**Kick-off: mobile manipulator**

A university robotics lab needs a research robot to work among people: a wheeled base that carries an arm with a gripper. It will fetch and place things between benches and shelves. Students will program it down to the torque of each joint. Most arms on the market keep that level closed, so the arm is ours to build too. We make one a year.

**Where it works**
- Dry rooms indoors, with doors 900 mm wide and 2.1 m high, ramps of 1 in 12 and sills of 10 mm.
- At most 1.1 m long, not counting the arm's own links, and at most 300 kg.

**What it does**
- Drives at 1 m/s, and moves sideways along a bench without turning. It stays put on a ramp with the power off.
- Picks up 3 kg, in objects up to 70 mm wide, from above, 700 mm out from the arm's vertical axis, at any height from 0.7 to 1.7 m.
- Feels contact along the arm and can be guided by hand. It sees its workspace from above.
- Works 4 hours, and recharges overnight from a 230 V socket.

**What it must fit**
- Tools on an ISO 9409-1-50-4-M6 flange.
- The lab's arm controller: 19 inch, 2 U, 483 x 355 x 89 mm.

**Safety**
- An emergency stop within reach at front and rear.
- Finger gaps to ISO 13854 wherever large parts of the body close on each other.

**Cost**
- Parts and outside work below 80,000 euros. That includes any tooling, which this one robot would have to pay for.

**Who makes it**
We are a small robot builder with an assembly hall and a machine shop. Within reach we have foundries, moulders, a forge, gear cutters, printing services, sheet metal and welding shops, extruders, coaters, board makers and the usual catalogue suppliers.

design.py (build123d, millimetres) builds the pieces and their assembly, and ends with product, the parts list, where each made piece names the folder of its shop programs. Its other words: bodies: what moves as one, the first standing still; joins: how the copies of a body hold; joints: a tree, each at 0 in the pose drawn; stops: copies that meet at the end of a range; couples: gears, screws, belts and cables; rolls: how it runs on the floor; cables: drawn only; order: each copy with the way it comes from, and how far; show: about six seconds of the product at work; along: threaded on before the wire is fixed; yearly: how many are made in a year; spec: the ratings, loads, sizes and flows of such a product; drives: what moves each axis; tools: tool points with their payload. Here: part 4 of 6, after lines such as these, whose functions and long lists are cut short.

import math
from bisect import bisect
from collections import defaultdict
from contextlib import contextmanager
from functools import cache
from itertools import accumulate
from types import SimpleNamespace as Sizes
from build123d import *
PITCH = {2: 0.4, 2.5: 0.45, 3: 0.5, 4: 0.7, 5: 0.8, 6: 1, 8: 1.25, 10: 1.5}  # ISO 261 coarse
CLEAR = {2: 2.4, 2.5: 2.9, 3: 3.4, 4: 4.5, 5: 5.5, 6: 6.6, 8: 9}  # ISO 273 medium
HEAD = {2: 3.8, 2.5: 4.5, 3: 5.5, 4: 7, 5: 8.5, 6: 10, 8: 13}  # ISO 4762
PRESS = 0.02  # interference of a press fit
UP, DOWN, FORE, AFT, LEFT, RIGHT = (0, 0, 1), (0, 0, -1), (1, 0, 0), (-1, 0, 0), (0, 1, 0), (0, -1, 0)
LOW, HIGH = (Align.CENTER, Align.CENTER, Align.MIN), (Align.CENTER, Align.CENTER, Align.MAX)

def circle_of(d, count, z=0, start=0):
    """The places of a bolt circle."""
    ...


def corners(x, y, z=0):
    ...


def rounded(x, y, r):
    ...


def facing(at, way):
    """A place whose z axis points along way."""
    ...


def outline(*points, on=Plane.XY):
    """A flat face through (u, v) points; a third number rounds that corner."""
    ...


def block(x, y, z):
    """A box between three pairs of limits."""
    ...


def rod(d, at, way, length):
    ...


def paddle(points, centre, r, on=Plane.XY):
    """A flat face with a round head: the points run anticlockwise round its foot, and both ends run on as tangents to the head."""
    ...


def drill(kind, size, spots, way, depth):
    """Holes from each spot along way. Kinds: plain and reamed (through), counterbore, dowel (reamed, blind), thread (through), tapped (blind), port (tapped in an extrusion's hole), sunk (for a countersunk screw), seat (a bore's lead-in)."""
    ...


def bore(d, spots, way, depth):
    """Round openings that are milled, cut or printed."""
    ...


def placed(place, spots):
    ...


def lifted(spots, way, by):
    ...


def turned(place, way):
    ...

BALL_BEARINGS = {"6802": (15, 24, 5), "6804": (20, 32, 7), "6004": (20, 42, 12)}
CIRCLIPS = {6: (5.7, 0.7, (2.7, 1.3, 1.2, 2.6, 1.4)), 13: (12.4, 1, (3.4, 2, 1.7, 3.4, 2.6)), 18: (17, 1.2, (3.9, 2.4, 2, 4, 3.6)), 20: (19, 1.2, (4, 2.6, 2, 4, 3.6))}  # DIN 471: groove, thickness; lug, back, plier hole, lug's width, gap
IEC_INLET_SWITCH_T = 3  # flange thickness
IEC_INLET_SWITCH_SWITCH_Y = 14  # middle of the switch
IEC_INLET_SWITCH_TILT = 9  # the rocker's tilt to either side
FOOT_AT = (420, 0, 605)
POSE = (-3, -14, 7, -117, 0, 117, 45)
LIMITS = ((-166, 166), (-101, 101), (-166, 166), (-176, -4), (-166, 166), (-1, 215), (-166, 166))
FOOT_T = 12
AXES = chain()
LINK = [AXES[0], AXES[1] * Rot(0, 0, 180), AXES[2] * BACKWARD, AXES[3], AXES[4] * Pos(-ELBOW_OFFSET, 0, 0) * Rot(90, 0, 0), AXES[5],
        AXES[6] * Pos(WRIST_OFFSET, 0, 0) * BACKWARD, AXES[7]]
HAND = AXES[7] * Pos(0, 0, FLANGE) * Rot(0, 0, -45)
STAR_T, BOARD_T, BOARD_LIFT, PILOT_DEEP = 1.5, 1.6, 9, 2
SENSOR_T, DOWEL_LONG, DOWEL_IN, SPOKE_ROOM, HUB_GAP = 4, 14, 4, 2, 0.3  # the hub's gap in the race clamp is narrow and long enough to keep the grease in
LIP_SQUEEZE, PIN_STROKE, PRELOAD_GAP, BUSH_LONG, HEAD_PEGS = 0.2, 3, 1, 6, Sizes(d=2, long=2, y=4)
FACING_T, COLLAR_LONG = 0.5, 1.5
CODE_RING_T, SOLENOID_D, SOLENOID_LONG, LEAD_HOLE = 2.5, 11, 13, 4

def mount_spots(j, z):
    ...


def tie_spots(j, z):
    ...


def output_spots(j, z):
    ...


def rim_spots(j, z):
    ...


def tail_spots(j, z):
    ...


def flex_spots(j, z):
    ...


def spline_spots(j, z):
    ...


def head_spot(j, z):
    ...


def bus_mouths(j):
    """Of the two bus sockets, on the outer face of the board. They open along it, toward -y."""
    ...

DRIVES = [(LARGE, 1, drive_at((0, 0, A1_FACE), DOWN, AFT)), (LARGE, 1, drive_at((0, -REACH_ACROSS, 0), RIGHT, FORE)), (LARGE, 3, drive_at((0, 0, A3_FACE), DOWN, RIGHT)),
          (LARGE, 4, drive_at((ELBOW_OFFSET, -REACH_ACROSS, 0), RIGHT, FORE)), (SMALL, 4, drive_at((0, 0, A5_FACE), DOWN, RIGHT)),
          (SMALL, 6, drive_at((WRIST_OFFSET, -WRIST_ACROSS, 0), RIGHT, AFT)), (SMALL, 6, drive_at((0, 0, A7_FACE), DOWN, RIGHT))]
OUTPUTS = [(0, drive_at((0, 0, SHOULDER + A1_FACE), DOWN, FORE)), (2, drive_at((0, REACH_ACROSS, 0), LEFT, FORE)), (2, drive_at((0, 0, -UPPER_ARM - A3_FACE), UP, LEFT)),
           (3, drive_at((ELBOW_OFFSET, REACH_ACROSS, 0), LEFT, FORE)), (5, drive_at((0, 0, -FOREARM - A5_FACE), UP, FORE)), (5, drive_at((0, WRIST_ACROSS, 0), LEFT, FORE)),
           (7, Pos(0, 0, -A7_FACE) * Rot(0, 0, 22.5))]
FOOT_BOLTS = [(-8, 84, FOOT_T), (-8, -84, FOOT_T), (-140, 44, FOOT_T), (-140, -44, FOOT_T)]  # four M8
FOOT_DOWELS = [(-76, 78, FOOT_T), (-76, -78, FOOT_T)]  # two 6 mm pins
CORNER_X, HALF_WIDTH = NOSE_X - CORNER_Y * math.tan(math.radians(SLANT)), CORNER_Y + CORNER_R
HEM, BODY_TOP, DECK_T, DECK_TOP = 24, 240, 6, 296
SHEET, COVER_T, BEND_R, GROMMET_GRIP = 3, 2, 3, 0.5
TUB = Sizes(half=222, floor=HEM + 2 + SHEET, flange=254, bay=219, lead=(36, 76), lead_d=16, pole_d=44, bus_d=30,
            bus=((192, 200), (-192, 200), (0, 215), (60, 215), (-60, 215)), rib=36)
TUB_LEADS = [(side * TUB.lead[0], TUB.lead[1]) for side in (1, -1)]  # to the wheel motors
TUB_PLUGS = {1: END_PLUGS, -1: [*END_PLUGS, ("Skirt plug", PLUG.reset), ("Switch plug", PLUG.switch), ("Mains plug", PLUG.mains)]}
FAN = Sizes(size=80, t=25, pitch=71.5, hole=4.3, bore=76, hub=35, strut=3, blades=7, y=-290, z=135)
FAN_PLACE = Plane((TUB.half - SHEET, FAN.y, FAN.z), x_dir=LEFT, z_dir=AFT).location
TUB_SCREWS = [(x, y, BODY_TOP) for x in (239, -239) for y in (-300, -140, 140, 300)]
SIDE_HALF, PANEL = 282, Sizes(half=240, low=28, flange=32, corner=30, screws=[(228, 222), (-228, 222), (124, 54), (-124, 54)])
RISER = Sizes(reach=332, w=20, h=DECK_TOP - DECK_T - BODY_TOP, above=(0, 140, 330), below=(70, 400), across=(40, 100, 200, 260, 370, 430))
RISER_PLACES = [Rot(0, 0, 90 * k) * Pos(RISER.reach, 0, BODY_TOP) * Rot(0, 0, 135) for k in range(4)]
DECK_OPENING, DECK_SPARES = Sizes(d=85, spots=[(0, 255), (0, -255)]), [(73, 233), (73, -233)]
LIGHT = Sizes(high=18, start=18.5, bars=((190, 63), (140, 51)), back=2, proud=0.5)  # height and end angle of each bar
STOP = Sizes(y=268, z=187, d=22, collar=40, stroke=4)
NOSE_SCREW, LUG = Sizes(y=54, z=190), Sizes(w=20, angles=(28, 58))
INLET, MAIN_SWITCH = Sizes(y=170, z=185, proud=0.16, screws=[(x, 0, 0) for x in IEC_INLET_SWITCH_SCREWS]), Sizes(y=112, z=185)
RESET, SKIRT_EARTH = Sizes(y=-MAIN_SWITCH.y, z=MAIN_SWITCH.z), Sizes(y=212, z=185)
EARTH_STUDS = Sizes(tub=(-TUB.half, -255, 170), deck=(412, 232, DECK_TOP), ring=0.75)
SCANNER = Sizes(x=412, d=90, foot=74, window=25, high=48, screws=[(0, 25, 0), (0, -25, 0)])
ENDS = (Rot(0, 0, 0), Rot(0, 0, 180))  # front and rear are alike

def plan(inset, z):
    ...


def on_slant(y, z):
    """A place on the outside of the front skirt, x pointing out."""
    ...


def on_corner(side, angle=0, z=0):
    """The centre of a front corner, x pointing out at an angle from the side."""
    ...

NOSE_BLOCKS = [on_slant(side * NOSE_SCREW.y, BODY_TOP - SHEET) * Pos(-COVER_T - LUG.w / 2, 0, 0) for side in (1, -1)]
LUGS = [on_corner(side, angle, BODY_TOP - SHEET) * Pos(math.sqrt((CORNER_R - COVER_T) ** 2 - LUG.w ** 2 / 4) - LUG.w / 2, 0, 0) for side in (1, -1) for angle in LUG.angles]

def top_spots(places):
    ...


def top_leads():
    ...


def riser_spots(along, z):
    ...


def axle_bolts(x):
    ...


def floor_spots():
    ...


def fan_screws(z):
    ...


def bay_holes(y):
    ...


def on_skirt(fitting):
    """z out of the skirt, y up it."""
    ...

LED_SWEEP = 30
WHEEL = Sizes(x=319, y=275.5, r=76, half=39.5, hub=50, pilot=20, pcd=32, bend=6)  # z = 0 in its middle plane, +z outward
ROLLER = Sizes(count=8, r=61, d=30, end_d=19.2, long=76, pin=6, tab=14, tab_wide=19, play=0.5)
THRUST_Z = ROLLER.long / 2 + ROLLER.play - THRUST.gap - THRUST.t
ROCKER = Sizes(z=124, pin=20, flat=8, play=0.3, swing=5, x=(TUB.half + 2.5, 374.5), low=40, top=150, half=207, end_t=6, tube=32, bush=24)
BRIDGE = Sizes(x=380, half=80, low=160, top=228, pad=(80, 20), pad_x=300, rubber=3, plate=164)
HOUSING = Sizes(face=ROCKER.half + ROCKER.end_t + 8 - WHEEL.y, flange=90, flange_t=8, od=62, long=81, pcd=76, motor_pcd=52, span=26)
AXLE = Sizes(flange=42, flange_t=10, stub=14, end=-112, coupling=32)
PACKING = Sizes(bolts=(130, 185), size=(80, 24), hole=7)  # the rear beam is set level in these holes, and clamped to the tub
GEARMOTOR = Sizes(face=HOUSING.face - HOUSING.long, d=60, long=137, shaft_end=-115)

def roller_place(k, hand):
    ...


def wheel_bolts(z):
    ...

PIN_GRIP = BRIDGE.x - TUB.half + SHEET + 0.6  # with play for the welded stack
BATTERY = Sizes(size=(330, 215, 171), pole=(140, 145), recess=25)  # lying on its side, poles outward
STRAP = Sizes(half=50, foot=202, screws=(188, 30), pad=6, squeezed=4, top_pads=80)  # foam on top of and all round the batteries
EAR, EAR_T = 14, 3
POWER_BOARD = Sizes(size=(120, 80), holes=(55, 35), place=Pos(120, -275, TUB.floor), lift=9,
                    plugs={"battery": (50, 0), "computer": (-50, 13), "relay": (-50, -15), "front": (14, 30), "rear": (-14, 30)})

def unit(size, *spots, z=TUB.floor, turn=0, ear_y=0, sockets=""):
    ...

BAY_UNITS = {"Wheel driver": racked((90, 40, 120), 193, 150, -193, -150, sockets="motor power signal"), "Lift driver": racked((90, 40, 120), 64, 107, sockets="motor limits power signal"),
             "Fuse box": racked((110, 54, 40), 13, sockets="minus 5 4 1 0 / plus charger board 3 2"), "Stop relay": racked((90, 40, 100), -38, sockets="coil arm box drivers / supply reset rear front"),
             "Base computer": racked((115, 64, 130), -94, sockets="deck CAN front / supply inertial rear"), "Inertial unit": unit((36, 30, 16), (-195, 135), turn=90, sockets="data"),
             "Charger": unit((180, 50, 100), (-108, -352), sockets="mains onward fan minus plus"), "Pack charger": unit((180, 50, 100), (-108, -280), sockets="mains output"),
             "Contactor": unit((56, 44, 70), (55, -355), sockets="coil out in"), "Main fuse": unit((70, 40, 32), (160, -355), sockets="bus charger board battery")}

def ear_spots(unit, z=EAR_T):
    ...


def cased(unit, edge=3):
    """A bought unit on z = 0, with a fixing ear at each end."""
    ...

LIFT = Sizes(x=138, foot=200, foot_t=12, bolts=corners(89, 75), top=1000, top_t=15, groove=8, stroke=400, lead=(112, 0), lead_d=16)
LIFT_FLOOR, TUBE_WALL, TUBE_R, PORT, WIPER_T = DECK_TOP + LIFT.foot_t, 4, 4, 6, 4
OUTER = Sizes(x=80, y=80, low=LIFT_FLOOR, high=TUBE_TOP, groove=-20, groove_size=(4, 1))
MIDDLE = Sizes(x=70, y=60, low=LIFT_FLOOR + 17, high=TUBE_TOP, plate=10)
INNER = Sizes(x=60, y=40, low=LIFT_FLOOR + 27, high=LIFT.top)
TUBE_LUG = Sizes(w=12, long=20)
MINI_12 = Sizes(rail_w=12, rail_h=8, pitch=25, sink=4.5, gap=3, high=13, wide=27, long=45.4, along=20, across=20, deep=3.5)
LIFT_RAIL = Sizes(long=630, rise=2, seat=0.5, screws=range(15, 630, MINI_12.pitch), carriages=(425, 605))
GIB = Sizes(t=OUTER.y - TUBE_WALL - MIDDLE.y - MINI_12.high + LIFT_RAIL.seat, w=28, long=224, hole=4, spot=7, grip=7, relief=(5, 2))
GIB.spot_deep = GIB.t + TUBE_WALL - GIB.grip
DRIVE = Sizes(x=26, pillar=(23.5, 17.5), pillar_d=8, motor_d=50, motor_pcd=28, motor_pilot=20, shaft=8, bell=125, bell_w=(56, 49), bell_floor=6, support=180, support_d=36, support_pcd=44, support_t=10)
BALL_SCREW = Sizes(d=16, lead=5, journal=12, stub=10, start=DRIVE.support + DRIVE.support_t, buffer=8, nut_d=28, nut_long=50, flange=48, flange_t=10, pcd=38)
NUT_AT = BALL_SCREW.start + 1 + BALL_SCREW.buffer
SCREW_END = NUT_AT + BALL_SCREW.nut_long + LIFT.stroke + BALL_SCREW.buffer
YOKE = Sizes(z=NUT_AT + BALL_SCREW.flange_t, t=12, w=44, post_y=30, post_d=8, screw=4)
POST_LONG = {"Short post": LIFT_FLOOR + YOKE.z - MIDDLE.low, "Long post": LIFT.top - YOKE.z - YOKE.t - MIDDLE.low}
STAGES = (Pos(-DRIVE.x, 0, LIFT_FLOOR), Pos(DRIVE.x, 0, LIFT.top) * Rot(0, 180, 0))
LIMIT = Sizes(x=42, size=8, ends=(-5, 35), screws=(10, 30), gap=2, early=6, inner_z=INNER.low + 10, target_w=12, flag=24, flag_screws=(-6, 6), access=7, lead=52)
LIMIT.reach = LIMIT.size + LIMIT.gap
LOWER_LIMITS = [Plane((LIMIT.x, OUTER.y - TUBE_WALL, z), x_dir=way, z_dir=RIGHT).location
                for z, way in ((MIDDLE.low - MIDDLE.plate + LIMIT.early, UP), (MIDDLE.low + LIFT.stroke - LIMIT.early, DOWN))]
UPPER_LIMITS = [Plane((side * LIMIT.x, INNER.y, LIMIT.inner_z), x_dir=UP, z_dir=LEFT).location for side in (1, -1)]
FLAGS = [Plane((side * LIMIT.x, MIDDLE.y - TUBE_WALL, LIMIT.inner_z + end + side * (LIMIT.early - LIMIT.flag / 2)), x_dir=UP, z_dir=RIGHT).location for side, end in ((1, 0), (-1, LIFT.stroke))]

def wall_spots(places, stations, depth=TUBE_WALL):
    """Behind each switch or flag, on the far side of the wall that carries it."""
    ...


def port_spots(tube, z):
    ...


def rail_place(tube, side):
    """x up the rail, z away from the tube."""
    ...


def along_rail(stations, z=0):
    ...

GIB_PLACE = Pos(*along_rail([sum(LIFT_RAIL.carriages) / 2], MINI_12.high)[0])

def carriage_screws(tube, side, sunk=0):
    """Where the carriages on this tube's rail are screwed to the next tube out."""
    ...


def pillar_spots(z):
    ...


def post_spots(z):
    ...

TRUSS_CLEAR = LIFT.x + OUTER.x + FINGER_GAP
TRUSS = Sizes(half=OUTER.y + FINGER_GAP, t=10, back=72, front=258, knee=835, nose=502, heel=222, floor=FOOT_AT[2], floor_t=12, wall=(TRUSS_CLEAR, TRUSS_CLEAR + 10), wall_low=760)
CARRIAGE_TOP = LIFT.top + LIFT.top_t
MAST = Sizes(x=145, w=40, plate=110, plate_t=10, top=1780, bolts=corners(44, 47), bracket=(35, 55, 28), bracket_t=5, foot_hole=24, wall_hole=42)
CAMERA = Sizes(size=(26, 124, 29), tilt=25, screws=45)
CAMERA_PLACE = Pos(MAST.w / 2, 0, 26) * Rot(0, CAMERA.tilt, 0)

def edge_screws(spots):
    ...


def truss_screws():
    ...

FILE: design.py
def make_arm_plate():
    t, foot = TRUSS, Pos(*FOOT_AT[:2], TRUSS.floor - FOOT_T)
    with BuildPart() as plate:
        add(block((TRUSS_CLEAR, t.nose), (-t.half, t.half), (t.floor - t.floor_t, t.floor)))
        drill("thread", 8, placed(foot, FOOT_BOLTS), DOWN, t.floor_t)
        drill("reamed", 6 - PRESS, placed(foot, FOOT_DOWELS), DOWN, t.floor_t)
        edge_screws(truss_screws()[2])
    return plate.part


# ---- slotted profiles
SLOT = Sizes(w=8, lip=4.5, under=20, deep=12.2, nut=(13, 20, 5))


def slotted_section(size, port):
    k, h = min(size / 40, 1), size / 2
    w, lip, under, deep = SLOT.w * k / 2, SLOT.lip * k, SLOT.under * k / 2, SLOT.deep * k
    side = [(h + 1, w), (h - lip, w), (h - lip, under), (h - lip - 2.5 * k, under), (h - deep, under - deep + lip + 2.5 * k)]
    with BuildSketch() as section:
        RectangleRounded(size, size, 3 * k)
        add([Rot(0, 0, 90 * n) * outline(*side, *[(x, -y) for x, y in side[::-1]]) for n in range(4)], mode=Mode.SUBTRACT)
        Circle(round(port - PITCH[port], 1) / 2, mode=Mode.SUBTRACT)
    return section.sketch


def slotted_bar(size, port, long):
    with BuildPart() as bar:
        extrude(slotted_section(size, port), long, UP)
        drill("port", port, [(0, 0, 0)], UP, 2.5 * port)
        drill("port", port, [(0, 0, long)], DOWN, 2.5 * port)
    return bar.part


def make_slot_nut():
    """z = 0 is the profile's face."""
    with BuildPart() as nut:
        with Locations((0, 0, -SLOT.lip)):
            Box(SLOT.nut[1], SLOT.nut[0], SLOT.nut[2], align=HIGH)
        bore(6, [(0, 0, -SLOT.lip)], DOWN, SLOT.nut[2])
    return nut.part


def make_mast():
    return slotted_bar(MAST.w, 8, MAST.top - CARRIAGE_TOP - MAST.plate_t)


def bracket_places():
    return [Rot(0, 0, 90 * k) * Pos(MAST.w / 2, 0, MAST.plate_t) for k in range(4)]


def make_mast_plate():
    with BuildPart() as plate:
        extrude(outline(*rounded(MAST.plate / 2, MAST.plate / 2, 5)), MAST.plate_t, UP)
        drill("sunk", 8, [(0, 0, 0)], UP, MAST.plate_t)
        drill("plain", CLEAR[6], MAST.bolts, UP, MAST.plate_t)
        drill("thread", 6, [(place * Pos(MAST.foot_hole, 0, -MAST.plate_t)).position for place in bracket_places()], UP, MAST.plate_t)
    return plate.part


def make_mast_bracket():
    (long, high, wide), t = MAST.bracket, MAST.bracket_t
    with BuildPart() as bracket:
        extrude(outline((0, 0), (long, 0), (long, t), (t, high), (0, high), on=Plane.XZ), wide / 2, both=True)
        add(block((t, long), (3 - wide / 2, wide / 2 - 3), (t, high)), mode=Mode.SUBTRACT)
        bore(CLEAR[6], [(MAST.foot_hole, 0, 0)], UP, t)
        bore(CLEAR[6], [(0, 0, MAST.wall_hole)], FORE, t)
    return bracket.part


def camera_screws(x):
    return [(x, side * CAMERA.screws / 2, 0) for side in (1, -1)]


def make_camera_mount():
    with BuildPart() as mount:
        Box(MAST.w, MAST.w, 8, align=LOW)
        add(CAMERA_PLACE * block((-6, 0), (-30, 30), (-22, 14)))
        bore(CLEAR[8], [(0, 0, 0)], UP, 8)
        bore(HEAD[8] + 2, [(0, 0, 8)], UP, 40)
        bore(CLEAR[4], placed(CAMERA_PLACE, camera_screws(0)), turned(CAMERA_PLACE, AFT), 6)
    return mount.part


def make_camera():
    deep, wide, high = CAMERA.size
    with BuildPart() as camera:
        with BuildSketch(Plane.YZ):
            RectangleRounded(wide, high, high / 2 - 1)
        extrude(amount=deep)
        bore(11, [(deep, y, 0) for y in (-47, -12, 12, 47)], AFT, 1)
        bore(4, camera_screws(0), FORE, 6)
    return camera.part


# ================================================================ RACK, and what stands on deck and shelf
POST_W, POST_THREAD, POSTS = 45, 8, [(x, y) for x in (168, -272) for y in (368, -368)]  # the thread in the top of each post is a lifting point, and the shelf their spreader
SHELF = Sizes(top=618, t=6, front=190.5, notch=4, lead=(-262, 225), lead_d=30)
STUB = Sizes(at=(-20, -375), w=20, long=80)
DECK_UNITS = {"Computer": unit((255, 185, 279), (-117.5, -257.5), z=DECK_TOP, ear_y=60), "Arm controller": unit((355, 483, 89), (-220.5, 81.5), z=DECK_TOP),
              "Inverter": unit((358, 95, 84), (387.5, 11), z=DECK_TOP, turn=90)}
SWITCH = Sizes(place=Plane((POSTS[3][0] - POST_W / 2, POSTS[3][1], 487.5), x_dir=UP, z_dir=AFT).location, size=(195, 37, 77), screws=[(106, 0, 0), (-106, 0, 0)])
PAPER = Sizes(size=(297, 210, 0.1), at=(-10, -270))
CRATE = Sizes(size=(400, 300, 200), wall=3, rib=12, lid=6, place=Pos(-142, -52, SHELF.top + PAPER.size[2]) * Rot(0, 0, 111))
PACK = Sizes(size=(300, 225, 180), ear_y=85)
CHARGE_FUSE = Sizes(place=Plane((PACK.size[0] / 2, 30, 82), x_dir=UP, z_dir=FORE).location, body=(10, 46), w=26, t=16, lug=1.5, thread=8)  # on the pack's charge terminal
STOP_BOX, GRIP_SWITCH = Pos(-185, -75, 0) * Rot(0, 0, 21), Pos(-80, -225, 0) * Rot(0, 0, 54)


def make_rack_post():
    return slotted_bar(POST_W, POST_THREAD, SHELF.top - SHELF.t - DECK_TOP)


def make_computer_stop():
    return slotted_bar(STUB.w, 5, STUB.long)


def make_shelf():
    s, gap = SHELF, OUTER.y + SHELF.notch
    with BuildPart() as shelf:
        extrude(plan(0, s.top), s.t, DOWN)
        add(block((s.front, 500), (-500, 500), (0, s.top)), mode=Mode.SUBTRACT)
        extrude(Pos(LIFT.x, 0, s.top) * outline(*rounded(gap, gap, TUBE_R)), s.t, DOWN, mode=Mode.SUBTRACT)
        bore(CLEAR[POST_THREAD], [(x, y, s.top) for x, y in POSTS], DOWN, s.t)
        bore(s.lead_d, [(*s.lead, s.top)], DOWN, s.t)  # keeps the leads to the crate inside the outline
        drill("thread", 5, [(x, y, s.top) for x, y, _ in placed(CRATE.place, ear_spots(PACK))], DOWN, s.t)
    return shelf.part


def make_computer():
    long, wide, high = DECK_UNITS["Computer"].size
    with BuildPart() as case:
        add(cased(DECK_UNITS["Computer"], 5))
        with BuildSketch(Plane.XZ.offset(wide / 2)):
            with Locations((-15, 165)), GridLocations(16, 16, 9, 10):
                Rectangle(9, 9)
        extrude(amount=-3, mode=Mode.SUBTRACT)  # vents
        add([block((long / 2 - 4, long / 2), y, z) for y, z in (((-80, -35), (100, 258)), ((-20, 75), (20, 90)), ((0, 70), (150, 250)))], mode=Mode.SUBTRACT)  # socket panel, supply, fan
    return case.part


def make_arm_controller():
    long, wide, high = DECK_UNITS["Arm controller"].size  # 19 inch, 2 U
    with BuildPart() as case:
        add(cased(DECK_UNITS["Arm controller"]))
        bore(60, [(long / 2, y, high / 2) for y in (-180, -105)], AFT, 3)  # fans
        add(rod(28, (long / 2, 120, high / 2), FORE, 12))  # the arm's socket
    return case.part

def make_inverter():
    long, wide, high = DECK_UNITS["Inverter"].size
    with BuildPart() as case:
        add(cased(DECK_UNITS["Inverter"], 4))
        add(block((long / 2 - 35, long), (-wide, wide), (EAR_T + 25, high - 22)), mode=Mode.SUBTRACT)  # terminals under a hood
        extrude(Plane.YZ.offset(-long / 2) * Pos(0, high / 2 + 2) * outline(*rounded(wide / 2 - 7, high / 2 - 9, 5)), 4, FORE, mode=Mode.SUBTRACT)  # the end panel lies back in its cap
        add([block((-long / 2, 6 - long / 2), (-30, 30), (z, z + 6)) for z in (20, 34, 48, 62)], mode=Mode.SUBTRACT)  # vents
        extrude([Plane.YZ.offset(x) * Pos(0, high / 2) * (outline(*rounded(wide, high, 1)) - outline((0.6 - wide / 2, -high), (wide / 2 - 0.6, -high), (wide / 2 - 0.6, high / 2 - 0.6, 4), (0.6 - wide / 2, high / 2 - 0.6, 4)))
                 for x in (12 - long / 2, long / 2 - 40)], 1, FORE, mode=Mode.SUBTRACT)  # the seams of its end caps
        add([block((-long, long), (side * (wide / 2 - 1), side * wide), (high / 2 - 0.75, high / 2 + 0.75)) for side in (1, -1)], mode=Mode.SUBTRACT)  # the seam of its two halves
    return case.part


def make_network_switch():
    long, wide, high = SWITCH.size
    with BuildPart() as case:
        add(block((-long / 2, long / 2), (-4, wide - 4), (0, high)))
        fillet(case.edges().filter_by(Axis.Y).group_by(Axis.Z)[-1], 4)
        add(block((-long / 2 - 16, long / 2 + 16), (-9, 20), (0, 5)))
        bore(CLEAR[6], SWITCH.screws, UP, 5)
    return case.part


def make_paper():
    with BuildPart() as sheet:
        Box(*PAPER.size, align=LOW)
    return sheet.part


def make_crate():  # Euro container 400 x 300
    (long, wide, high), wall, rib = CRATE.size, CRATE.wall, CRATE.rib
    x, y = long / 2 - rib, wide / 2 - rib
    with BuildPart() as crate:
        extrude(outline(*rounded(x, y, 8)), high, UP)
        for z, t in ((10, 21), (high - 50, 3), (high - 26, 3), (high - 8, 8)):
            extrude(outline(*rounded(long / 2, wide / 2, 14), on=Plane.XY.offset(z)), t, UP)
        add([block((-long / 2, long / 2), (v - 1.5, v + 1.5), (10, high)) for v in (-125, -90, 90, 125)] + [block((u - 1.5, u + 1.5), (-wide / 2, wide / 2), (10, high)) for u in (-175, -130, 130, 175)])
        extrude(outline((-54, high - 65, 10), (54, high - 65, 10), (73, high - 26), (-73, high - 26), on=Plane.YZ), long / 2, both=True)  # the hand holes' rims
        for side in (1, -1):
            bore(7, [(side * long / 2, v, 20) for v in (-65, 0, 65)], (-side, 0, 0), rib)
        extrude(outline(*rounded(x - wall, y - wall, 5), on=Plane.XY.offset(wall)), high, UP, mode=Mode.SUBTRACT)
        extrude(outline((-52, high - 62, 8), (52, high - 62, 8), (68, high - 30, 4), (-68, high - 30, 4), on=Plane.YZ), long, both=True, mode=Mode.SUBTRACT)  # hand holes
        bore(CLEAR[5], ear_spots(PACK, 0), UP, wall)
    return crate.part


def make_crate_lid():
    long, wide, _ = CRATE.size
    with BuildPart() as lid:
        extrude(outline(*rounded(long / 2, wide / 2, 14)), CRATE.lid, UP)
        extrude(outline(*rounded(long / 2 - CRATE.rib - CRATE.wall - 0.5, wide / 2 - CRATE.rib - CRATE.wall - 0.5, 5)), 6, DOWN)
        extrude(outline(*rounded(long / 2 - 20, wide / 2 - 20, 5), on=Plane.XY.offset(CRATE.lid - 3)), 20, DOWN, mode=Mode.SUBTRACT)
    return lid.part


def make_battery_pack():
    with BuildPart() as pack:
        add(cased(PACK, 6))
        bore(5, [CHARGE_FUSE.place.position], AFT, CHARGE_FUSE.thread)
    return pack.part


def make_charge_fuse():
    """Its lug is screwed to the terminal, so that no wire lies ahead of the fuse."""
    f = CHARGE_FUSE
    with BuildPart() as holder:
        extrude(paddle([(f.body[0] + 1, -6), (f.body[0] + 1, 6)], (0, 0), 6), f.lug, UP)
        extrude(outline(*[(x, y, 3) for x, y in ((f.body[0], -f.w / 2), (f.body[1], -f.w / 2), (f.body[1], f.w / 2), (f.body[0], f.w / 2))]), f.t, UP)
        bore(CLEAR[5], [(0, 0, 0)], UP, f.lug)
    return holder.part


def make_stop_box():
    with BuildPart() as box:
        Box(72, 80, 30, align=LOW)
        fillet(box.edges().filter_by(Axis.Z) + box.edges().group_by(Axis.Z)[-1], 5)
        bore(22.2, [(0, 0, 30)], DOWN, 10 + STOP.stroke)
    return box.part


def make_stop_box_knob():
    with BuildPart() as knob:
        revolve(outline((0, 20), (11, 20), (11, 30 + STOP.stroke), (15, 30 + STOP.stroke), (15, 50), (20, 52), (20, 72, 4), (0, 72), on=Plane.XZ), Axis.Z)
    return knob.part


def make_enabling_switch():
    with BuildPart() as grip:
        extrude(outline((-26, 0, 6), (100, 0, 6), (100, 24, 8), (30, 24, 20), (14, 42, 14), (-26, 42, 18), on=Plane.XZ), 17, both=True)
        fillet(grip.edges().filter_by(Axis.Y, reverse=True), 4)
        extrude(trigger_face(-0.1, 14), 12, UP, mode=Mode.SUBTRACT)
    return grip.part


def trigger_face(gap, z):
    return Pos(68, 0, z) * outline(*rounded(20 - gap, 8 - gap, 3))


def make_enabling_trigger():
    with BuildPart() as trigger:
        extrude(trigger_face(0, 14 + STOP.stroke), 10, UP)
        fillet(trigger.edges().group_by(Axis.Z)[-1], 2)
    return trigger.part


# ================================================================ WHERE EACH COPY STANDS, in the order of assembly
# Screws in the joints, wheel drives, lift drives and hand are class 12.9, and are set with threadlocker
PLACES, BODIES, JOINS, ORDERS, HERE = defaultdict(list), defaultdict(list), [], [[]], Location()
JOINTS, MOTORS, COUPLES, STOPS, TYRES = [], [], [], [], []
OVER = Rot(180, 0, 0)


class Site:
    """A frame of the robot, and the body that moves with it. A way is the side that a piece comes from."""

    def __init__(self, body, frame=HERE):
        self.body, self.frame = body, frame

    def at(self, place=HERE, body=None):
        return Site(body or self.body, self.frame * place)

    def point(self, *spot):
        return [round(v, 4) for v in placed(self.frame, [spot])[0]]

    def way(self, way):
        return [round(v, 8) for v in turned(self.frame, way)]

    def copy(self, name, place=HERE, **joins):
        PLACES[name].append(self.frame * place)
        copy = f"{name}-{len(PLACES[name])}"
        BODIES[self.body].append(copy)
        JOINS.extend([copy, other, kind] for kind, others in joins.items() for other in ([others] if isinstance(others, str) else others))
        return copy

    def step(self, copies, way=None, travel=100, **more):
        ORDERS[-1].append({"put": copies, **({"from": self.way(way), "travel": travel} if way else {}), **more})
        return copies

    def put(self, name, way=None, travel=100, place=HERE, **joins):
        return self.step([self.copy(name, place, **joins)], way, travel)[0]

    def spread(self, name, places, way, travel, **joins):
        return self.step([self.copy(name, place, **joins) for place in places], way, travel)

    def screws(self, kind, m, length, spots, way, recess=0, **more):
        return self.step([self.copy(f"{kind} screw M{m}x{length}", facing(spot, way)) for spot in spots], way, length + recess + 2, **more)

    def bearing(self, name, place, housing, way, travel, shaft):
        """The inner ring is pressed on a shaft of this body."""
        return self.step([self.copy(f"Bearing {name} inner ring", place, press=shaft), self.at(body=housing.body).copy(f"Bearing {name} outer ring", place)], way, travel)

    @contextmanager
    def group(self, name, way, travel):
        ORDERS.append([])
        yield
        steps = ORDERS.pop()
        ORDERS[-1].append({"group": name, "steps": steps})
        self.step([f"@{name}"], way, travel)

    def joint(self, name, kind, moves, way=UP, spot=(0, 0, 0), **more):
        JOINTS.append({"name": name, "type": kind, "on": self.body, "moves": moves.body, "at": self.point(*spot), "axis": self.way(way), **more})


def against(way):
    return tuple(-v for v in way)


BASE = Site("base")


# ---- base
def build_wheel(axle, name, side, hand):
    case = axle.at(Plane((WHEEL.x, side * WHEEL.y, WHEEL.r), x_dir=DOWN, z_dir=(0, side, 0)).location)
    wheel, width, plate = case.at(body=name), BALL_BEARINGS["6004"][2], "Right-hand wheel plate" if hand > 0 else "Left-hand wheel plate"
    inside = ROLLER.long / 2 + ROLLER.play
    with case.group(f"{name} drive", UP, 230):
        case.put("Axle housing")
        with case.group(f"{name} axle", UP, 70):
            shaft = wheel.put("Axle")
            wheel.put("Parallel key", FORE, 10)
            wheel.bearing("6004", Pos(0, 0, HOUSING.face - width), case, DOWN, 70, shaft)
        wheel.bearing("6004", Pos(0, 0, HOUSING.face - HOUSING.span - width), case, DOWN, 70, shaft)
        wheel.put("Circlip 20", DOWN, 60, Pos(0, 0, HOUSING.face - HOUSING.span - width - CIRCLIPS[20][1]), snap=shaft)
        coupling = wheel.put("Axle coupling", DOWN, 50, Pos(0, 0, (AXLE.end + GEARMOTOR.shaft_end - AXLE.coupling) / 2), clamp=shaft)
        motor = case.step([case.copy("Gearmotor"), wheel.copy("Gearmotor shaft", clamp=coupling)], DOWN, 40)
        case.screws("Cap", 5, 90, circle_of(HOUSING.motor_pcd, 4, HOUSING.face, 45), UP)
    case.screws("Cap", 6, 14, circle_of(HOUSING.pcd, 4, HOUSING.face, 45), UP)
    with wheel.group(name, UP, 30):
        wheel.put(plate, place=Rot(0, 0, 360 / ROLLER.count) * OVER)
        wheel.put("Wheel hub", UP, 80)
        wheel.put(plate, UP, 60)
        rollers = []
        for k in range(ROLLER.count):
            roller = wheel.at(roller_place(k, hand) * Rot(180 * k, 0, 0))
            barrel = roller.at(body=f"{name} roller {k + 1}")
            rollers.append(barrel.copy("Roller"))
            barrel.step([rollers[-1], *[roller.copy("Roller thrust bearing", end * Pos(0, 0, THRUST_Z)) for end in (HERE, OVER)]], FORE, 40)
            roller.put("Roller screw", UP, 95, Pos(0, 0, inside + SHEET))
            roller.put("Lock nut M5", DOWN, 10, Pos(0, 0, -inside - SHEET) * OVER)
    wheel.screws("Cap", 5, 90, wheel_bolts(WHEEL.half), UP)
    Site(axle.body).joint(name, "hinge", wheel, LEFT, case.point(0, 0, 0))
    for k in range(ROLLER.count):
        wheel.at(roller_place(k, hand)).joint(f"{name} roller {k + 1}", "hinge", Site(f"{name} roller {k + 1}"))
    MOTORS.append({"joint": name, "by": motor, "rated": 14, "peak": 34, "speed": 828, "brake": True})
    TYRES.append([name, *rollers])


def build_axle(name, end, tub, bridge):
    front, (near, far) = name == "front", ROCKER.x
    axle, base = Site("front axle" if front else "base", end), BASE.at(end)
    with axle.group(f"{name} axle", DOWN, 170):
        beam = axle.put("Axle beam")
        tube = axle.put("Pivot tube", FORE, 160, facing((near, 0, ROCKER.z), FORE), weld=beam)
        axle.put("Beam end", LEFT, 20, Pos(0, ROCKER.half, 0), weld=beam)
        axle.put("Beam end", RIGHT, 20, Pos(0, -ROCKER.half - ROCKER.end_t, 0), weld=beam)
        if front:
            pads = axle.spread("Rocker buffer", [Pos(BRIDGE.pad_x, side * BRIDGE.half, ROCKER.top) for side in (1, -1)], UP, 20, glue=beam)
        else:
            axle.spread("Axle packing", [Plane((near, side * sum(PACKING.bolts) / 2, ROCKER.z), x_dir=LEFT, z_dir=AFT).location for side in (1, -1)], AFT, 20, weld=beam)
        axle.spread(f"Grommet {TUB.bus_d}", [facing((near + SHEET, side * TUB.lead[0], TUB.lead[1]), FORE) for side in (1, -1)], FORE, 10, press=beam)
        for x, way in ((near, AFT), (far, FORE)):
            axle.put("Pivot bush", way, 20, facing((x, 0, ROCKER.z), way), press=tube)
        for side, hand in zip(("left", "right") if front else ("right", "left"), (1, -1)):
            build_wheel(axle, f"{name} {side} wheel", hand, hand)
    pin = base.put("Pivot pin", FORE, 175, Plane((BRIDGE.x, 0, ROCKER.z), x_dir=DOWN, z_dir=FORE).location)
    base.put("Circlip 20", AFT, 10, facing((BRIDGE.x - PIN_GRIP, 0, ROCKER.z), AFT), snap=pin)
    if front:
        base.joint("rocker", "hinge", axle, FORE, (0, 0, ROCKER.z), range=[-ROCKER.swing, ROCKER.swing], holds_by="load")  # it follows an uneven floor; with the lift up, the drives are held to 1 m/s2
        STOPS.extend({"joint": "rocker", "at": side * ROCKER.swing, "between": [pad, bridge]} for side, pad in zip((1, -1), pads))
    else:
        base.screws("Cap", 6, 14, axle_bolts(near + SHEET), FORE)


def push_button(site, name, case, button, travel, stroke=STOP.stroke, **joins):
    pair = site.step([site.copy(case, **joins), site.at(body=name).copy(button)], UP, travel)
    site.joint(name, "slide", site.at(body=name), range=[-stroke, 0], holds_by=pair)


def build_skirt(name, end):
    site = BASE.at(end)
    with site.group(f"{name} skirt", FORE, 250):
        skirt = site.put("Skirt" if name == "front" else "Rear skirt")
        site.spread("Skirt lug", LUGS, UP, 40, weld=skirt)
        for side, lens in zip((1, -1), ("Front left light", "Front right light") if name == "front" else ("Rear right light", "Rear left light")):
            inward = turned(on_corner(side, (LIGHT.start + LIGHT.bars[0][1]) / 2), AFT)
            lens = site.put(lens, inward, 20, glue=skirt)
            site.spread("LED strip", [on_corner(side, LIGHT.start + LED_SWEEP * (side > 0), z) for z, _ in LIGHT.bars], inward, 20, glue=lens)
            stop = site.at(on_slant(side * STOP.y, STOP.z) * Rot(0, 90, 0))
            push_button(stop, f"{name} stop {(3 - side) // 2}", "Stop switch", "Stop button", 50)
            stop.put("Stop nut", DOWN, 45, Pos(0, 0, -COVER_T) * OVER)
        if name == "rear":
            inlet, earth = site.at(on_skirt(INLET)), site.at(on_skirt(SKIRT_EARTH))
            rocker = inlet.at(body="charger switch")
            pair = inlet.step([inlet.copy("Charge inlet"), rocker.copy("Charge inlet rocker")], UP, 40)
            inlet.joint(rocker.body, "hinge", rocker, LEFT, (0, IEC_INLET_SWITCH_SWITCH_Y, IEC_INLET_SWITCH_T - 1), range=[0, 2 * IEC_INLET_SWITCH_TILT], holds_by=pair)
            inlet.screws("Countersunk", 3, 8, lifted(INLET.screws, UP, IEC_INLET_SWITCH_T + INLET.proud), UP)
            inlet.spread("Nut M3", [Pos(x, y, -COVER_T) * OVER for x, y, _ in INLET.screws], DOWN, 30)
            inlet.put("Inlet boot", DOWN, 35, press=pair[0])
            earth.screws("Button", 5, 12, [(0, 0, 0)], UP)  # on a spot that is masked from the coat
            earth.put("Earth terminal", DOWN, 15, Pos(0, 0, -COVER_T) * Rot(0, 0, -90) * OVER)
            earth.put("Lock nut M5", DOWN, 15, Pos(0, 0, -COVER_T - EARTH_STUDS.ring) * OVER)
            for kind, fitting in (("Main", MAIN_SWITCH), ("Reset", RESET)):
                switch = site.at(on_skirt(fitting))
                push_button(switch, f"{kind.lower()} button", f"{kind} switch", f"{kind} button", 40)
                switch.put("Stop nut", DOWN, 40, Pos(0, 0, -COVER_T) * OVER)
    site.screws("Cap", 6, 16, [(*tuple(lug.position)[:2], BODY_TOP) for lug in LUGS], UP)
    for side in (1, -1):
        site.at(on_slant(side * NOSE_SCREW.y, NOSE_SCREW.z)).screws("Button", 5, 12, [(0, 0, 0)], FORE)


def fix_unit(name, unit, length):
    for place in unit.places:
        BASE.put(name, UP, 340, place)
        BASE.at(place).screws("Cap", 5, length, ear_spots(unit), UP)


def fix_earth(stud, length):
    """An earth lead has a screw of its own, on a spot that is masked from the coat."""
    BASE.at(stud).put("Earth terminal", UP, 20)
    BASE.at(stud).screws("Cap", 5, length, [(0, 0, EARTH_STUDS.ring)], UP)


def build_base():
    tub = BASE.put("Tub")
    for m, spots in ((6, lifted(TUB_SCREWS, DOWN, SHEET) + corners(*STRAP.screws, TUB.floor)), (5, floor_spots())):
        BASE.spread(f"Clinch nut M{m}", [Pos(x, y, z - SHEET) * OVER for x, y, z in spots], DOWN, 20, press=tub)
    BASE.spread("Clinch nut M6", [facing(spot, FORE) for spot in axle_bolts(SHEET - TUB.half)], FORE, 20, press=tub)
    BASE.put("Clinch nut M5", FORE, 20, facing(lifted([EARTH_STUDS.tub], FORE, SHEET)[0], FORE), press=tub)
    walls = BASE.spread("Bay wall", [Pos(0, TUB.bay, 0), Pos(0, -TUB.bay - SHEET, 0)], UP, 220, weld=tub)
    bridges = []
    for end in ENDS:
        side = BASE.at(end * Pos(0, HALF_WIDTH, 0))
        with side.group(f"side {len(bridges) + 1}", LEFT, 20):
            side.spread("Clinch nut M5", [facing((x, -SHEET, z), RIGHT) for x, z in PANEL.screws], RIGHT, 20, press=side.put("Side plate", weld=tub))
        bridges.append(BASE.at(end).put("Axle bridge", FORE, 70, weld=tub))
        BASE.at(end).spread("Tub rib", [Pos(0, y, 0) for y in (BRIDGE.half - SHEET, -BRIDGE.half)], UP, 220, weld=tub)
    BASE.put("Bridge plate", DOWN, 80, weld=[bridges[0], tub])
    for end, plugs in TUB_PLUGS.items():
        for name, spot in plugs:
            plug = BASE.at(facing((end * TUB.half, *spot), (end, 0, 0)))
            plug.put(name, UP, 15)
            plug.put("Socket nut", DOWN, 15, Pos(0, 0, -SHEET) * OVER)
    fix_earth(Plane(EARTH_STUDS.tub, x_dir=LEFT, z_dir=AFT).location, 6)
    fan = BASE.at(FAN_PLACE)
    fan.step([fan.copy("Fan"), fan.at(body="fan").copy("Fan rotor")], UP, 40)
    fan.screws("Cap", 4, 30, fan_screws(FAN.t), UP)
    fan.joint("fan", "hinge", fan.at(body="fan"))
    for end, wall in zip(ENDS, walls):
        BASE.at(end).spread(f"Grommet {TUB.lead_d}", [facing((TUB.half - SHEET, y, z), AFT) for y, z in TUB_LEADS], AFT, 10, press=tub)
        for d, spots in bay_holes(TUB.bay + SHEET).items():
            BASE.at(end).spread(f"Grommet {d}", [facing(spot, LEFT) for spot in spots], LEFT, 10, press=wall)
    for name, end, bridge in zip(("front", "rear"), ENDS, bridges):
        build_axle(name, end, tub, bridge)
    for name, bay_unit in BAY_UNITS.items():
        fix_unit(name, bay_unit, 8)
    board = BASE.at(POWER_BOARD.place)
    board.spread(f"Spacer {POWER_BOARD.lift}", [Pos(*spot) for spot in corners(*POWER_BOARD.holes)], UP, 220)
    board.put("Power board", UP, 220, Pos(0, 0, POWER_BOARD.lift))
    board.screws("Cap", 3, 14, corners(*POWER_BOARD.holes, POWER_BOARD.lift + BOARD_T), UP)
    (long, wide, high), bay = BATTERY.size, BASE.at(Pos(0, 0, TUB.floor))
    for end, wall in zip(ENDS, walls):
        bay.at(end).put("Battery pad", RIGHT, 20, Pos(0, TUB.bay, high / 2) * Rot(-90, 0, 0), glue=wall)
        bay.at(end).put("Battery", UP, 220, Pos(0, wide / 2, 0))
    with BASE.group("strap", UP, 220):
        strap = bay.put("Battery strap")
        for end in ENDS:
            bay.at(end).put("Battery pad", DOWN, 20, Pos(STRAP.top_pads, 0, high + STRAP.squeezed), glue=strap)
            bay.at(end).put("Battery pad", AFT, 20, Pos(long / 2 + STRAP.squeezed, 0, high / 2) * Rot(0, 90, 0), glue=strap)
    BASE.screws("Cap", 6, 10, corners(*STRAP.screws, TUB.floor + SHEET), UP)
    with BASE.group("top plate", UP, 80):
        plate = BASE.put("Top plate")
        BASE.spread(f"Grommet {TUB.lead_d}", [facing(spot, DOWN) for spot in lifted(top_leads(), DOWN, SHEET)], DOWN, 10, press=plate)
        BASE.put(f"Grommet {DECK_OPENING.d}", UP, 10, Pos(*DECK_OPENING.spots[0], BODY_TOP), press=plate)
        BASE.spread("Riser", RISER_PLACES, UP, 20)
        BASE.screws("Cap", 6, 16, riser_spots(RISER.below, -SHEET), DOWN)
        BASE.spread("Nose block", [end * place for end in ENDS for place in NOSE_BLOCKS], DOWN, 20)
        BASE.screws("Cap", 6, 16, top_spots(NOSE_BLOCKS), UP)
        for end in ENDS:
            scanner = BASE.at(end * Pos(SCANNER.x, 0, BODY_TOP))
            scanner.put("Scanner", UP, 60)
            scanner.screws("Cap", 4, 10, lifted(SCANNER.screws, DOWN, SHEET), DOWN)
    BASE.screws("Hex", 6, 10, TUB_SCREWS, UP)
    for name, end in zip(("front", "rear"), ENDS):
        build_skirt(name, end)
    for end in ENDS:
        panel = BASE.at(end * Pos(0, HALF_WIDTH, 0))
        panel.put("Side panel", LEFT, 40)
        panel.screws("Button", 5, 8, [(x, COVER_T, z) for x, z in PANEL.screws], LEFT)
    under = DECK_TOP - DECK_T
    with BASE.group("deck", UP, 40):
        deck = BASE.put("Deck")
        BASE.spread("Clinch nut M6", [Pos(LIFT.x + x, y, under) * OVER for x, y, _ in LIFT.bolts], DOWN, 20, press=deck)
        BASE.put(f"Grommet {DECK_OPENING.d}", DOWN, 10, Pos(*DECK_OPENING.spots[0], under) * OVER, press=deck)
        BASE.spread("Rack post", [Pos(x, y, DECK_TOP) for x, y in POSTS], UP, 20)
        BASE.screws("Cap", POST_THREAD, 22, [(x, y, under) for x, y in POSTS], DOWN)
        BASE.put("Computer stop", UP, 20, Pos(*STUB.at, DECK_TOP))
        BASE.screws("Cap", 5, 16, [(*STUB.at, under)], DOWN)
    BASE.screws("Countersunk", 6, 20, riser_spots(RISER.above, DECK_TOP - BODY_TOP), UP)


# ---- lift
COLUMN = BASE.at(Pos(LIFT.x, 0, 0))
STAGE, CARRIAGE = COLUMN.at(body="middle tube"), Site("carriage")


def build_lift_drive(name, fixed, place):
    case, d, b = fixed.at(place), DRIVE, BALL_SCREW
    spin, nut = case.at(body=f"{name} screw"), case.at(body=STAGE.body)
    with COLUMN.group(f"{name} drive", UP, 700):
        case.put("Motor bell")
        motor = case.step([case.copy("Lift motor"), spin.copy("Lift motor shaft")], DOWN, 30)
        case.screws("Cap", 3, 12, circle_of(d.motor_pcd, 4, d.bell + d.bell_floor), UP)
        coupling = spin.put("Lift coupling", UP, 50, Pos(0, 0, d.bell + 9), clamp=motor[1])
        with case.group(f"{name} ball screw", UP, 40):
            screw, ball_nut = case.step([spin.copy("Ball screw", clamp=coupling), nut.copy("Ball nut")])
            nut.put("Nut yoke", UP, 460)
            nut.screws("Cap", 5, 20, circle_of(b.pcd, 4, NUT_AT, 45), DOWN)
            buffers = [spin.put("Screw buffer", way, 60, Pos(0, 0, z), press=screw) for z, way in ((NUT_AT - b.buffer, DOWN), (SCREW_END - b.buffer, UP))]
            spin.put("End washer", UP, 20, Pos(0, 0, SCREW_END))
            spin.screws("Button", 6, 12, [(0, 0, SCREW_END + 2)], UP)
            case.step([case.copy("Screw support"), spin.copy("Screw support rings")], DOWN, 50)
            spin.put("Lock nut M12", DOWN, 25)
        raised = {copy: case.way((0, 0, 80)) for copy in BODIES[STAGE.body][-6:]}
        case.screws("Cap", 4, 16, circle_of(d.support_pcd, 4, b.start - 4, 45), UP, aside=raised)
        case.spread("Drive pillar", [Pos(*spot) for spot in pillar_spots(0)], DOWN, 20)
    nut.screws("Cap", YOKE.screw, 20, [(0, side * YOKE.post_y, YOKE.z + YOKE.t * (fixed is COLUMN)) for side in (1, -1)], UP if fixed is COLUMN else DOWN)
    if fixed is COLUMN:
        COLUMN.joint(name, "slide", STAGE, UP, (0, 0, MIDDLE.low), range=[0, LIFT.stroke])
    else:
        STAGE.joint(name, "slide", CARRIAGE, UP, (0, 0, LIFT.top), range=[0, LIFT.stroke])
    case.joint(spin.body, "hinge", spin)
    COUPLES.append({"follows": spin.body, "drive": name, "ratio": -360 / b.lead, "between": [screw, ball_nut], "unit": True})
    STOPS.extend({"joint": name, "at": end, "between": [ball_nut, buffer]} for end, buffer in zip((0, LIFT.stroke), buffers))
    MOTORS.append({"joint": name, "by": motor, "rated": 720, "peak": 2100, "speed": 75, "brake": True})  # 0.64 N m on a lead of 5


def weld_lugs(site, name, tube):
    column = site.put(name)
    for z, way in ((tube.high - TUBE_LUG.long, UP), (tube.low, DOWN))[:1 if tube is INNER else 2]:
        site.spread("Tube lug", [Pos(*spot) for spot in port_spots(tube, z)], way, 25, weld=column)
    return column


def fit_limits(site, tube, column):
    """The switches or the flags that this tube carries."""
    if tube is INNER:
        site.spread("Limit sensor", UPPER_LIMITS, LEFT, 20)
        site.screws("Button", 3, 10, wall_spots(UPPER_LIMITS, LIMIT.screws), RIGHT, 2 * INNER.y)
        site.spread(f"Grommet {LIFT.lead_d}", [place * Pos(LIMIT.lead, 0, 0) for place in UPPER_LIMITS], LEFT, 10, press=column)
        return
    name, places, stations, length = ("Limit sensor", LOWER_LIMITS, LIMIT.screws, 10) if tube is OUTER else ("Limit flag", FLAGS, LIMIT.flag_screws, 8)
    for place, way, travel in zip(places, (DOWN, UP), (60, 300)):
        site.put(name, way, travel, place)
        site.screws("Countersunk", 3, length, wall_spots([place], stations), LEFT)


def build_guides(site, tube, around, name, wiper_name):
    """Rails on one tube, and the next tube out on their carriages."""
    for side in (1, -1):
        rail = site.at(rail_place(tube, side))
        slider = rail.at(body=around.body)
        _, *carriages = rail.step([rail.copy("Lift rail"), *[slider.copy("Lift carriage", Pos(*spot)) for spot in along_rail(LIFT_RAIL.carriages)]], UP, 20)
        covered = [s for s in LIFT_RAIL.screws if any(abs(s - c) < MINI_12.long / 2 + 4 for c in LIFT_RAIL.carriages)]
        rail.screws("Cap", 3, 8, along_rail([s for s in LIFT_RAIL.screws if s not in covered], MINI_12.rail_h - MINI_12.sink), UP)
        rail.screws("Cap", 3, 8, along_rail(covered, MINI_12.rail_h - MINI_12.sink), UP, aside={carriage: rail.way((-80, 0, 0)) for carriage in carriages})
        slider.put("Carriage gib", UP, 10, GIB_PLACE, glue=carriages)  # it keeps them at their screws' spacing while the tube goes on
    outer = OUTER if tube is MIDDLE else MIDDLE
    with around.group(name.lower(), DOWN, 700):
        fit_limits(around, outer, weld_lugs(around, name, outer))
    for side in (1, -1):
        around.screws("Button", 3, 10, carriage_screws(tube, side, GIB.spot_deep), (0, side, 0))
    around.put(wiper_name, UP, 40, Pos(0, 0, outer.high))
    around.screws("Button", PORT, 16, port_spots(outer, outer.high + WIPER_T), UP)


def build_lift():
    inner, low = COLUMN.at(body=CARRIAGE.body), MIDDLE.low - MIDDLE.plate
    with COLUMN.group("lift", UP, 340):
        STAGE.put("Stage plate")
        for name, x in zip(POST_LONG, (-DRIVE.x, DRIVE.x)):
            STAGE.spread(name, [Pos(x, side * YOKE.post_y, MIDDLE.low) for side in (1, -1)], UP, 20)
        STAGE.screws("Cap", YOKE.screw, 20, post_spots(low), DOWN)
        build_lift_drive("lower lift", COLUMN, STAGES[0])
        build_lift_drive("upper lift", inner, STAGES[1])
        with COLUMN.group("tubes", UP, 700):
            fit_limits(inner, INNER, weld_lugs(inner, "Inner tube", INNER))
            build_guides(inner, INNER, STAGE, "Middle tube", "Middle wiper")
            build_guides(STAGE, MIDDLE, COLUMN, "Outer tube", "Outer wiper")
        STAGE.screws("Countersunk", PORT, 25, port_spots(MIDDLE, low), DOWN)
        with COLUMN.group("lift foot", DOWN, 30):
            BASE.put("Lift cable bush", UP, 25, Pos(*LIFT.lead, LIFT_FLOOR), press=COLUMN.put("Lift foot"))
        CARRIAGE.put("Lift top", UP, 30)
        COLUMN.screws("Countersunk", PORT, 25, port_spots(OUTER, DECK_TOP), DOWN)
        COLUMN.at(STAGES[0]).screws("Countersunk", 5, 20, pillar_spots(-LIFT.foot_t), DOWN)
        inner.screws("Countersunk", PORT, 30, port_spots(INNER, CARRIAGE_TOP), UP)
        inner.at(STAGES[1]).screws("Countersunk", 5, 25, pillar_spots(-LIFT.top_t), DOWN)
    COLUMN.screws("Cap", 6, 25, lifted(LIFT.bolts, UP, LIFT_FLOOR), UP)


def build_carriage():
    top, *others = truss_screws()

    def side_plate(side, rows):
        CARRIAGE.screws("Cap", 6, 25, [(x, side * (TRUSS.half + TRUSS.t), z) for row in rows for x, z in row], (0, side, 0))
    CARRIAGE.put("Truss", LEFT, 30, Pos(0, TRUSS.half, 0))
    side_plate(1, [top])
    CARRIAGE.put("Carriage wall", FORE, 270)
    with CARRIAGE.group("arm plate", FORE, 290):
        plate = CARRIAGE.put("Arm plate")
        CARRIAGE.spread("Dowel 6x20", [Pos(*FOOT_AT) * Pos(x, y, -10) for x, y, _ in FOOT_DOWELS], UP, 20, press=plate)
    side_plate(1, others)
    CARRIAGE.put("Truss", RIGHT, 30, Pos(0, -TRUSS.half - TRUSS.t, 0))
    side_plate(-1, [top, *others])
    mast, long = CARRIAGE.at(Pos(MAST.x, 0, CARRIAGE_TOP)), MAST.top - CARRIAGE_TOP
    with mast.group("mast", UP, 30):
        mast.put("Mast plate")
        mast.put("Mast", UP, 20, Pos(0, 0, MAST.plate_t))
        mast.screws("Countersunk", 8, 25, [(0, 0, 0)], DOWN)
        for place in bracket_places():
            bracket = mast.at(place)
            bracket.put("Slot nut", UP, long, Plane((0, 0, MAST.wall_hole), x_dir=UP, z_dir=FORE).location)
            bracket.put("Mast bracket", FORE, 40)
            bracket.screws("Cap", 6, 14, [(MAST.foot_hole, 0, MAST.bracket_t)], UP)
            bracket.screws("Cap", 6, 16, [(MAST.bracket_t, 0, MAST.wall_hole)], FORE)
        head = mast.at(Pos(0, 0, long))
        head.put("Camera mount", UP, 20)
        head.screws("Cap", 8, 25, [(0, 0, 8)], UP)
        head.at(CAMERA_PLACE).put("Camera", FORE, 30)
        head.at(CAMERA_PLACE).screws("Cap", 4, 10, camera_screws(-6), AFT)
    for x, y, z in lifted(MAST.bolts, UP, MAST.plate_t):
        mast.step([mast.copy("Cap screw M6x20", Pos(x, y, z))], path=[[0, 0, 30], [0, 5 * y, 0]])


def build_rack():
    for name, deck_unit in DECK_UNITS.items():
        fix_unit(name, deck_unit, 10)
    fix_earth(Pos(*EARTH_STUDS.deck) * Rot(0, 0, 180), 8)
    switch = BASE.at(SWITCH.place)
    for spot in sorted(SWITCH.screws):
        switch.put("Slot nut", FORE, 260, Pos(*spot))
    switch.put("Network switch", UP, 120)
    switch.screws("Cap", 6, 16, lifted(SWITCH.screws, UP, 5), UP)
    shelf = BASE.put("Shelf", AFT, 700)
    BASE.screws("Button", POST_THREAD, 20, [(x, y, SHELF.top) for x, y in POSTS], UP)
    BASE.put(f"Grommet {SHELF.lead_d}", UP, 10, Pos(*SHELF.lead, SHELF.top), press=shelf)
    BASE.put("Paper", UP, 20, Pos(*PAPER.at, SHELF.top), rests=shelf)
    crate = BASE.at(CRATE.place)
    box = crate.put("Crate", UP, 420)
    with crate.group("battery pack", UP, 420):
        pack = crate.at(Pos(0, 0, CRATE.wall))
        pack.put("Battery pack")
        pack.put("Charge fuse", FORE, 20, CHARGE_FUSE.place)
        pack.at(CHARGE_FUSE.place).screws("Cap", 5, 8, [(0, 0, CHARGE_FUSE.lug)], UP)
    crate.screws("Cap", 5, 12, ear_spots(PACK, CRATE.wall + EAR_T), UP)
    lid = crate.put("Crate lid", UP, 200, Pos(0, 0, CRATE.size[2]), rests=box)
    on_lid = BASE.at(Pos(0, 0, CRATE.place.position.Z + CRATE.size[2] + CRATE.lid))
    push_button(on_lid.at(STOP_BOX), "arm stop", "Stop box", "Stop box knob", 200, rests=lid)
    push_button(on_lid.at(GRIP_SWITCH), "enabling trigger", "Enabling switch", "Enabling trigger", 200, rests=lid)  # held in the hand when in use


# ---- arm
ARM = [Site(f"link {n}" if n else CARRIAGE.body, frame) for n, frame in enumerate(LINK)]
PALM_SITE = Site(ARM[7].body, HAND)
# Lift and mast stand close behind the arm: an axis has its whole range once these others have gone to these angles.
CLEAR_OF_LIFT = {1: {2: 0, 4: -4, 6: 180}, 2: {1: 90, 4: -4}, 3: {2: 0, 4: -4, 6: 180}, 4: {2: 30, 6: 215}}

def cartridge_sites(number):
    (j, link, place), (other, seat) = DRIVES[number - 1], OUTPUTS[number - 1]
    return j, ARM[link].at(place), ARM[other].at(seat)


def build_cartridge(number):
    (j, case, out), name = cartridge_sites(number), f"A{number}"
    spin, star, pin, size = case.at(body=f"{name} rotor"), case.at(body=f"{name} star"), case.at(body=f"{name} brake"), j.name.title()
    with case.group(f"{name} drive", UP, 150):
        housing = case.put(f"{size} gear housing")
        with out.group(f"{name} output", UP, 40):
            clamp = out.put(f"{size} race clamp")
            out.put(f"Dowel {j.dowel}x{DOWEL_LONG}", UP, 20, Pos(j.out_pcd / 2, 0, SENSOR_T + DOWEL_IN - DOWEL_LONG), press=clamp)
            with case.group(f"{name} seal", DOWN, 30):
                case.put(f"{size} lip seal", UP, 10, press=case.put(f"{size} seal ring"))
            out.step([out.copy(f"{size} roller inner ring"), case.copy(f"{size} roller outer ring")], DOWN, 30)
            out.put(f"{size} race nut", DOWN, 10)
        with out.group(f"{name} hub", DOWN, 100):
            tube = out.put(f"{size} cable tube", DOWN, 30, glue=out.put(f"{size} output hub"))
        with out.group(f"{name} sensor", UP, 20):
            sensor = out.put(f"{size} torque sensor")
            out.put(f"{size} gauge foil", UP, 10, glue=sensor)
            out.put(f"Grommet {j.spigot_d}", UP, 10, Pos(0, 0, j.boss_t), press=sensor)
        out.screws("Countersunk", 3, 10, rim_spots(j, SENSOR_T), UP)
        cup = out.put(f"{size} flexspline", DOWN, 110)
        out.screws("Cap", *j.flex_screw, flex_spots(j, j.z_flex - j.flex_t), DOWN)
        case.put(f"{size} circular spline", DOWN, 80)
        case.screws("Cap", j.screw, j.spline_screw, spline_spots(j, j.z_back), DOWN)
        with case.group(f"{name} motor", DOWN, 90):
            coils = case.put(f"{size} stator", DOWN, 50, glue=case.put(f"{size} motor housing"))
            case.put(f"{size} preload spring", DOWN, 60, Pos(0, 0, j.z_ball + j.ball_w))  # the front bearing floats against it, the tail bearing is seated
            with spin.group(f"{name} rotor", DOWN, 80):
                shaft = spin.put(f"{size} rotor shaft")
                magnets = spin.put(f"{size} rotor", UP, 60, glue=shaft)
                spin.put(f"{size} tube bush", DOWN, 10, press=shaft)
                spin.put(f"{size} brake spring", DOWN, 25, Pos(0, 0, j.z_star + STAR_T + FACING_T))
                clutch = [spin.put(f"{size} brake facing", DOWN, 25, Pos(0, 0, j.z_star + STAR_T)), star.put(f"{size} brake star", DOWN, 25)]
                spin.put(f"{size} brake facing", DOWN, 25, Pos(0, 0, j.z_star - FACING_T))
                spin.put(f"{size} brake collar", DOWN, 20, press=shaft)
                spin.bearing(j.ball, Pos(0, 0, j.z_ball), case, UP, 30, shaft)
                spin.bearing(j.ball, Pos(0, 0, j.z_cover - j.ball_w), case, DOWN, 20, shaft)
            plug = spin.put(f"{size} wave generator", UP, 20, press=shaft)
            spin.put(f"Circlip {j.seat_d}", UP, 10, Pos(0, 0, j.z_spline), snap=shaft)
            with case.group(f"{name} tail", DOWN, 30):
                cover, brake = case.put(f"{size} tail cover"), Pos(j.pin_r, 0, j.z_cover)
                catch = case.step([case.copy("Brake solenoid", brake, glue=cover), pin.copy("Brake pin", brake)], DOWN, 20)
            spin.put(f"{size} motor code ring", DOWN, 15, Pos(0, 0, j.z_end - 1 - CODE_RING_T), press=shaft)  # with the shaft's nose on the anvil, so that no bearing takes the force
        case.screws("Cap", j.screw, j.short_screw, tie_spots(j, j.z_ring), UP)
        out.put(f"{size} output code ring", DOWN, 15, Pos(0, 0, j.z_tube), press=tube)  # both rings come off with a puller
        case.put("Encoder head", DOWN, 15, Pos(*head_spot(j, j.z_end)))
        case.screws("Cap", 3, 8, [head_spot(j, j.z_end - 2)], DOWN)
        case.spread(f"Spacer {BOARD_LIFT}", [Pos(*spot) for spot in tail_spots(j, j.z_board)], DOWN, 15)
        with case.group(f"{name} board", DOWN, 15):
            board = case.put(f"{size} driver board", place=Pos(0, 0, j.z_board) * OVER)
            case.spread(f"{size} bus socket", [Pos(*spot) * OVER for spot in bus_mouths(j)], DOWN, 15, solder=board)
        case.screws("Button", 3, 25, tail_spots(j, j.z_board - BOARD_T), DOWN)
    case.screws("Cap", j.screw, j.long_screw, mount_spots(j, j.z_ring), UP)
    axis, (low, high) = Site(ARM[number - 1].body, AXES[number]), LIMITS[number - 1]
    axis.joint(name, "hinge", ARM[number], range=[low - POSE[number - 1], high - POSE[number - 1]],
               **({"after": {f"A{n}": angle - POSE[n - 1] for n, angle in CLEAR_OF_LIFT[number].items()}} if number in CLEAR_OF_LIFT else {}))
    case.joint(pin.body, "slide", pin, UP, (j.pin_r, 0, j.z_cover), range=[0, PIN_STROKE], holds_by=catch)
    axis.at(body=case.body).joint(spin.body, "hinge", spin)
    spin.joint(star.body, "hinge", star, UP, (0, 0, j.z_star), holds_by=clutch)
    COUPLES.append({"follows": spin.body, "drive": name, "ratio": j.ratio * (1 if case.body == ARM[number].body else -1), "between": [plug, cup], "unit": True})
    MOTORS.append({"joint": name, "by": [coils, magnets], "rated": j.torque, "peak": j.peak, "speed": j.speed, "brake": True})
    return housing


@contextmanager
def bolted_to(number, name, outward):
    """What is built in the block goes onto a joint's torque sensor (or, with the cartridge in it, into its seat) and is screwed there."""
    j, _, out = cartridge_sites(number)
    with out.group(name, UP if outward else DOWN, 120):
        yield
    out.screws("Cap", j.out_screw, j.seat_t + j.flange_t, output_spots(j, j.seat_t), UP)
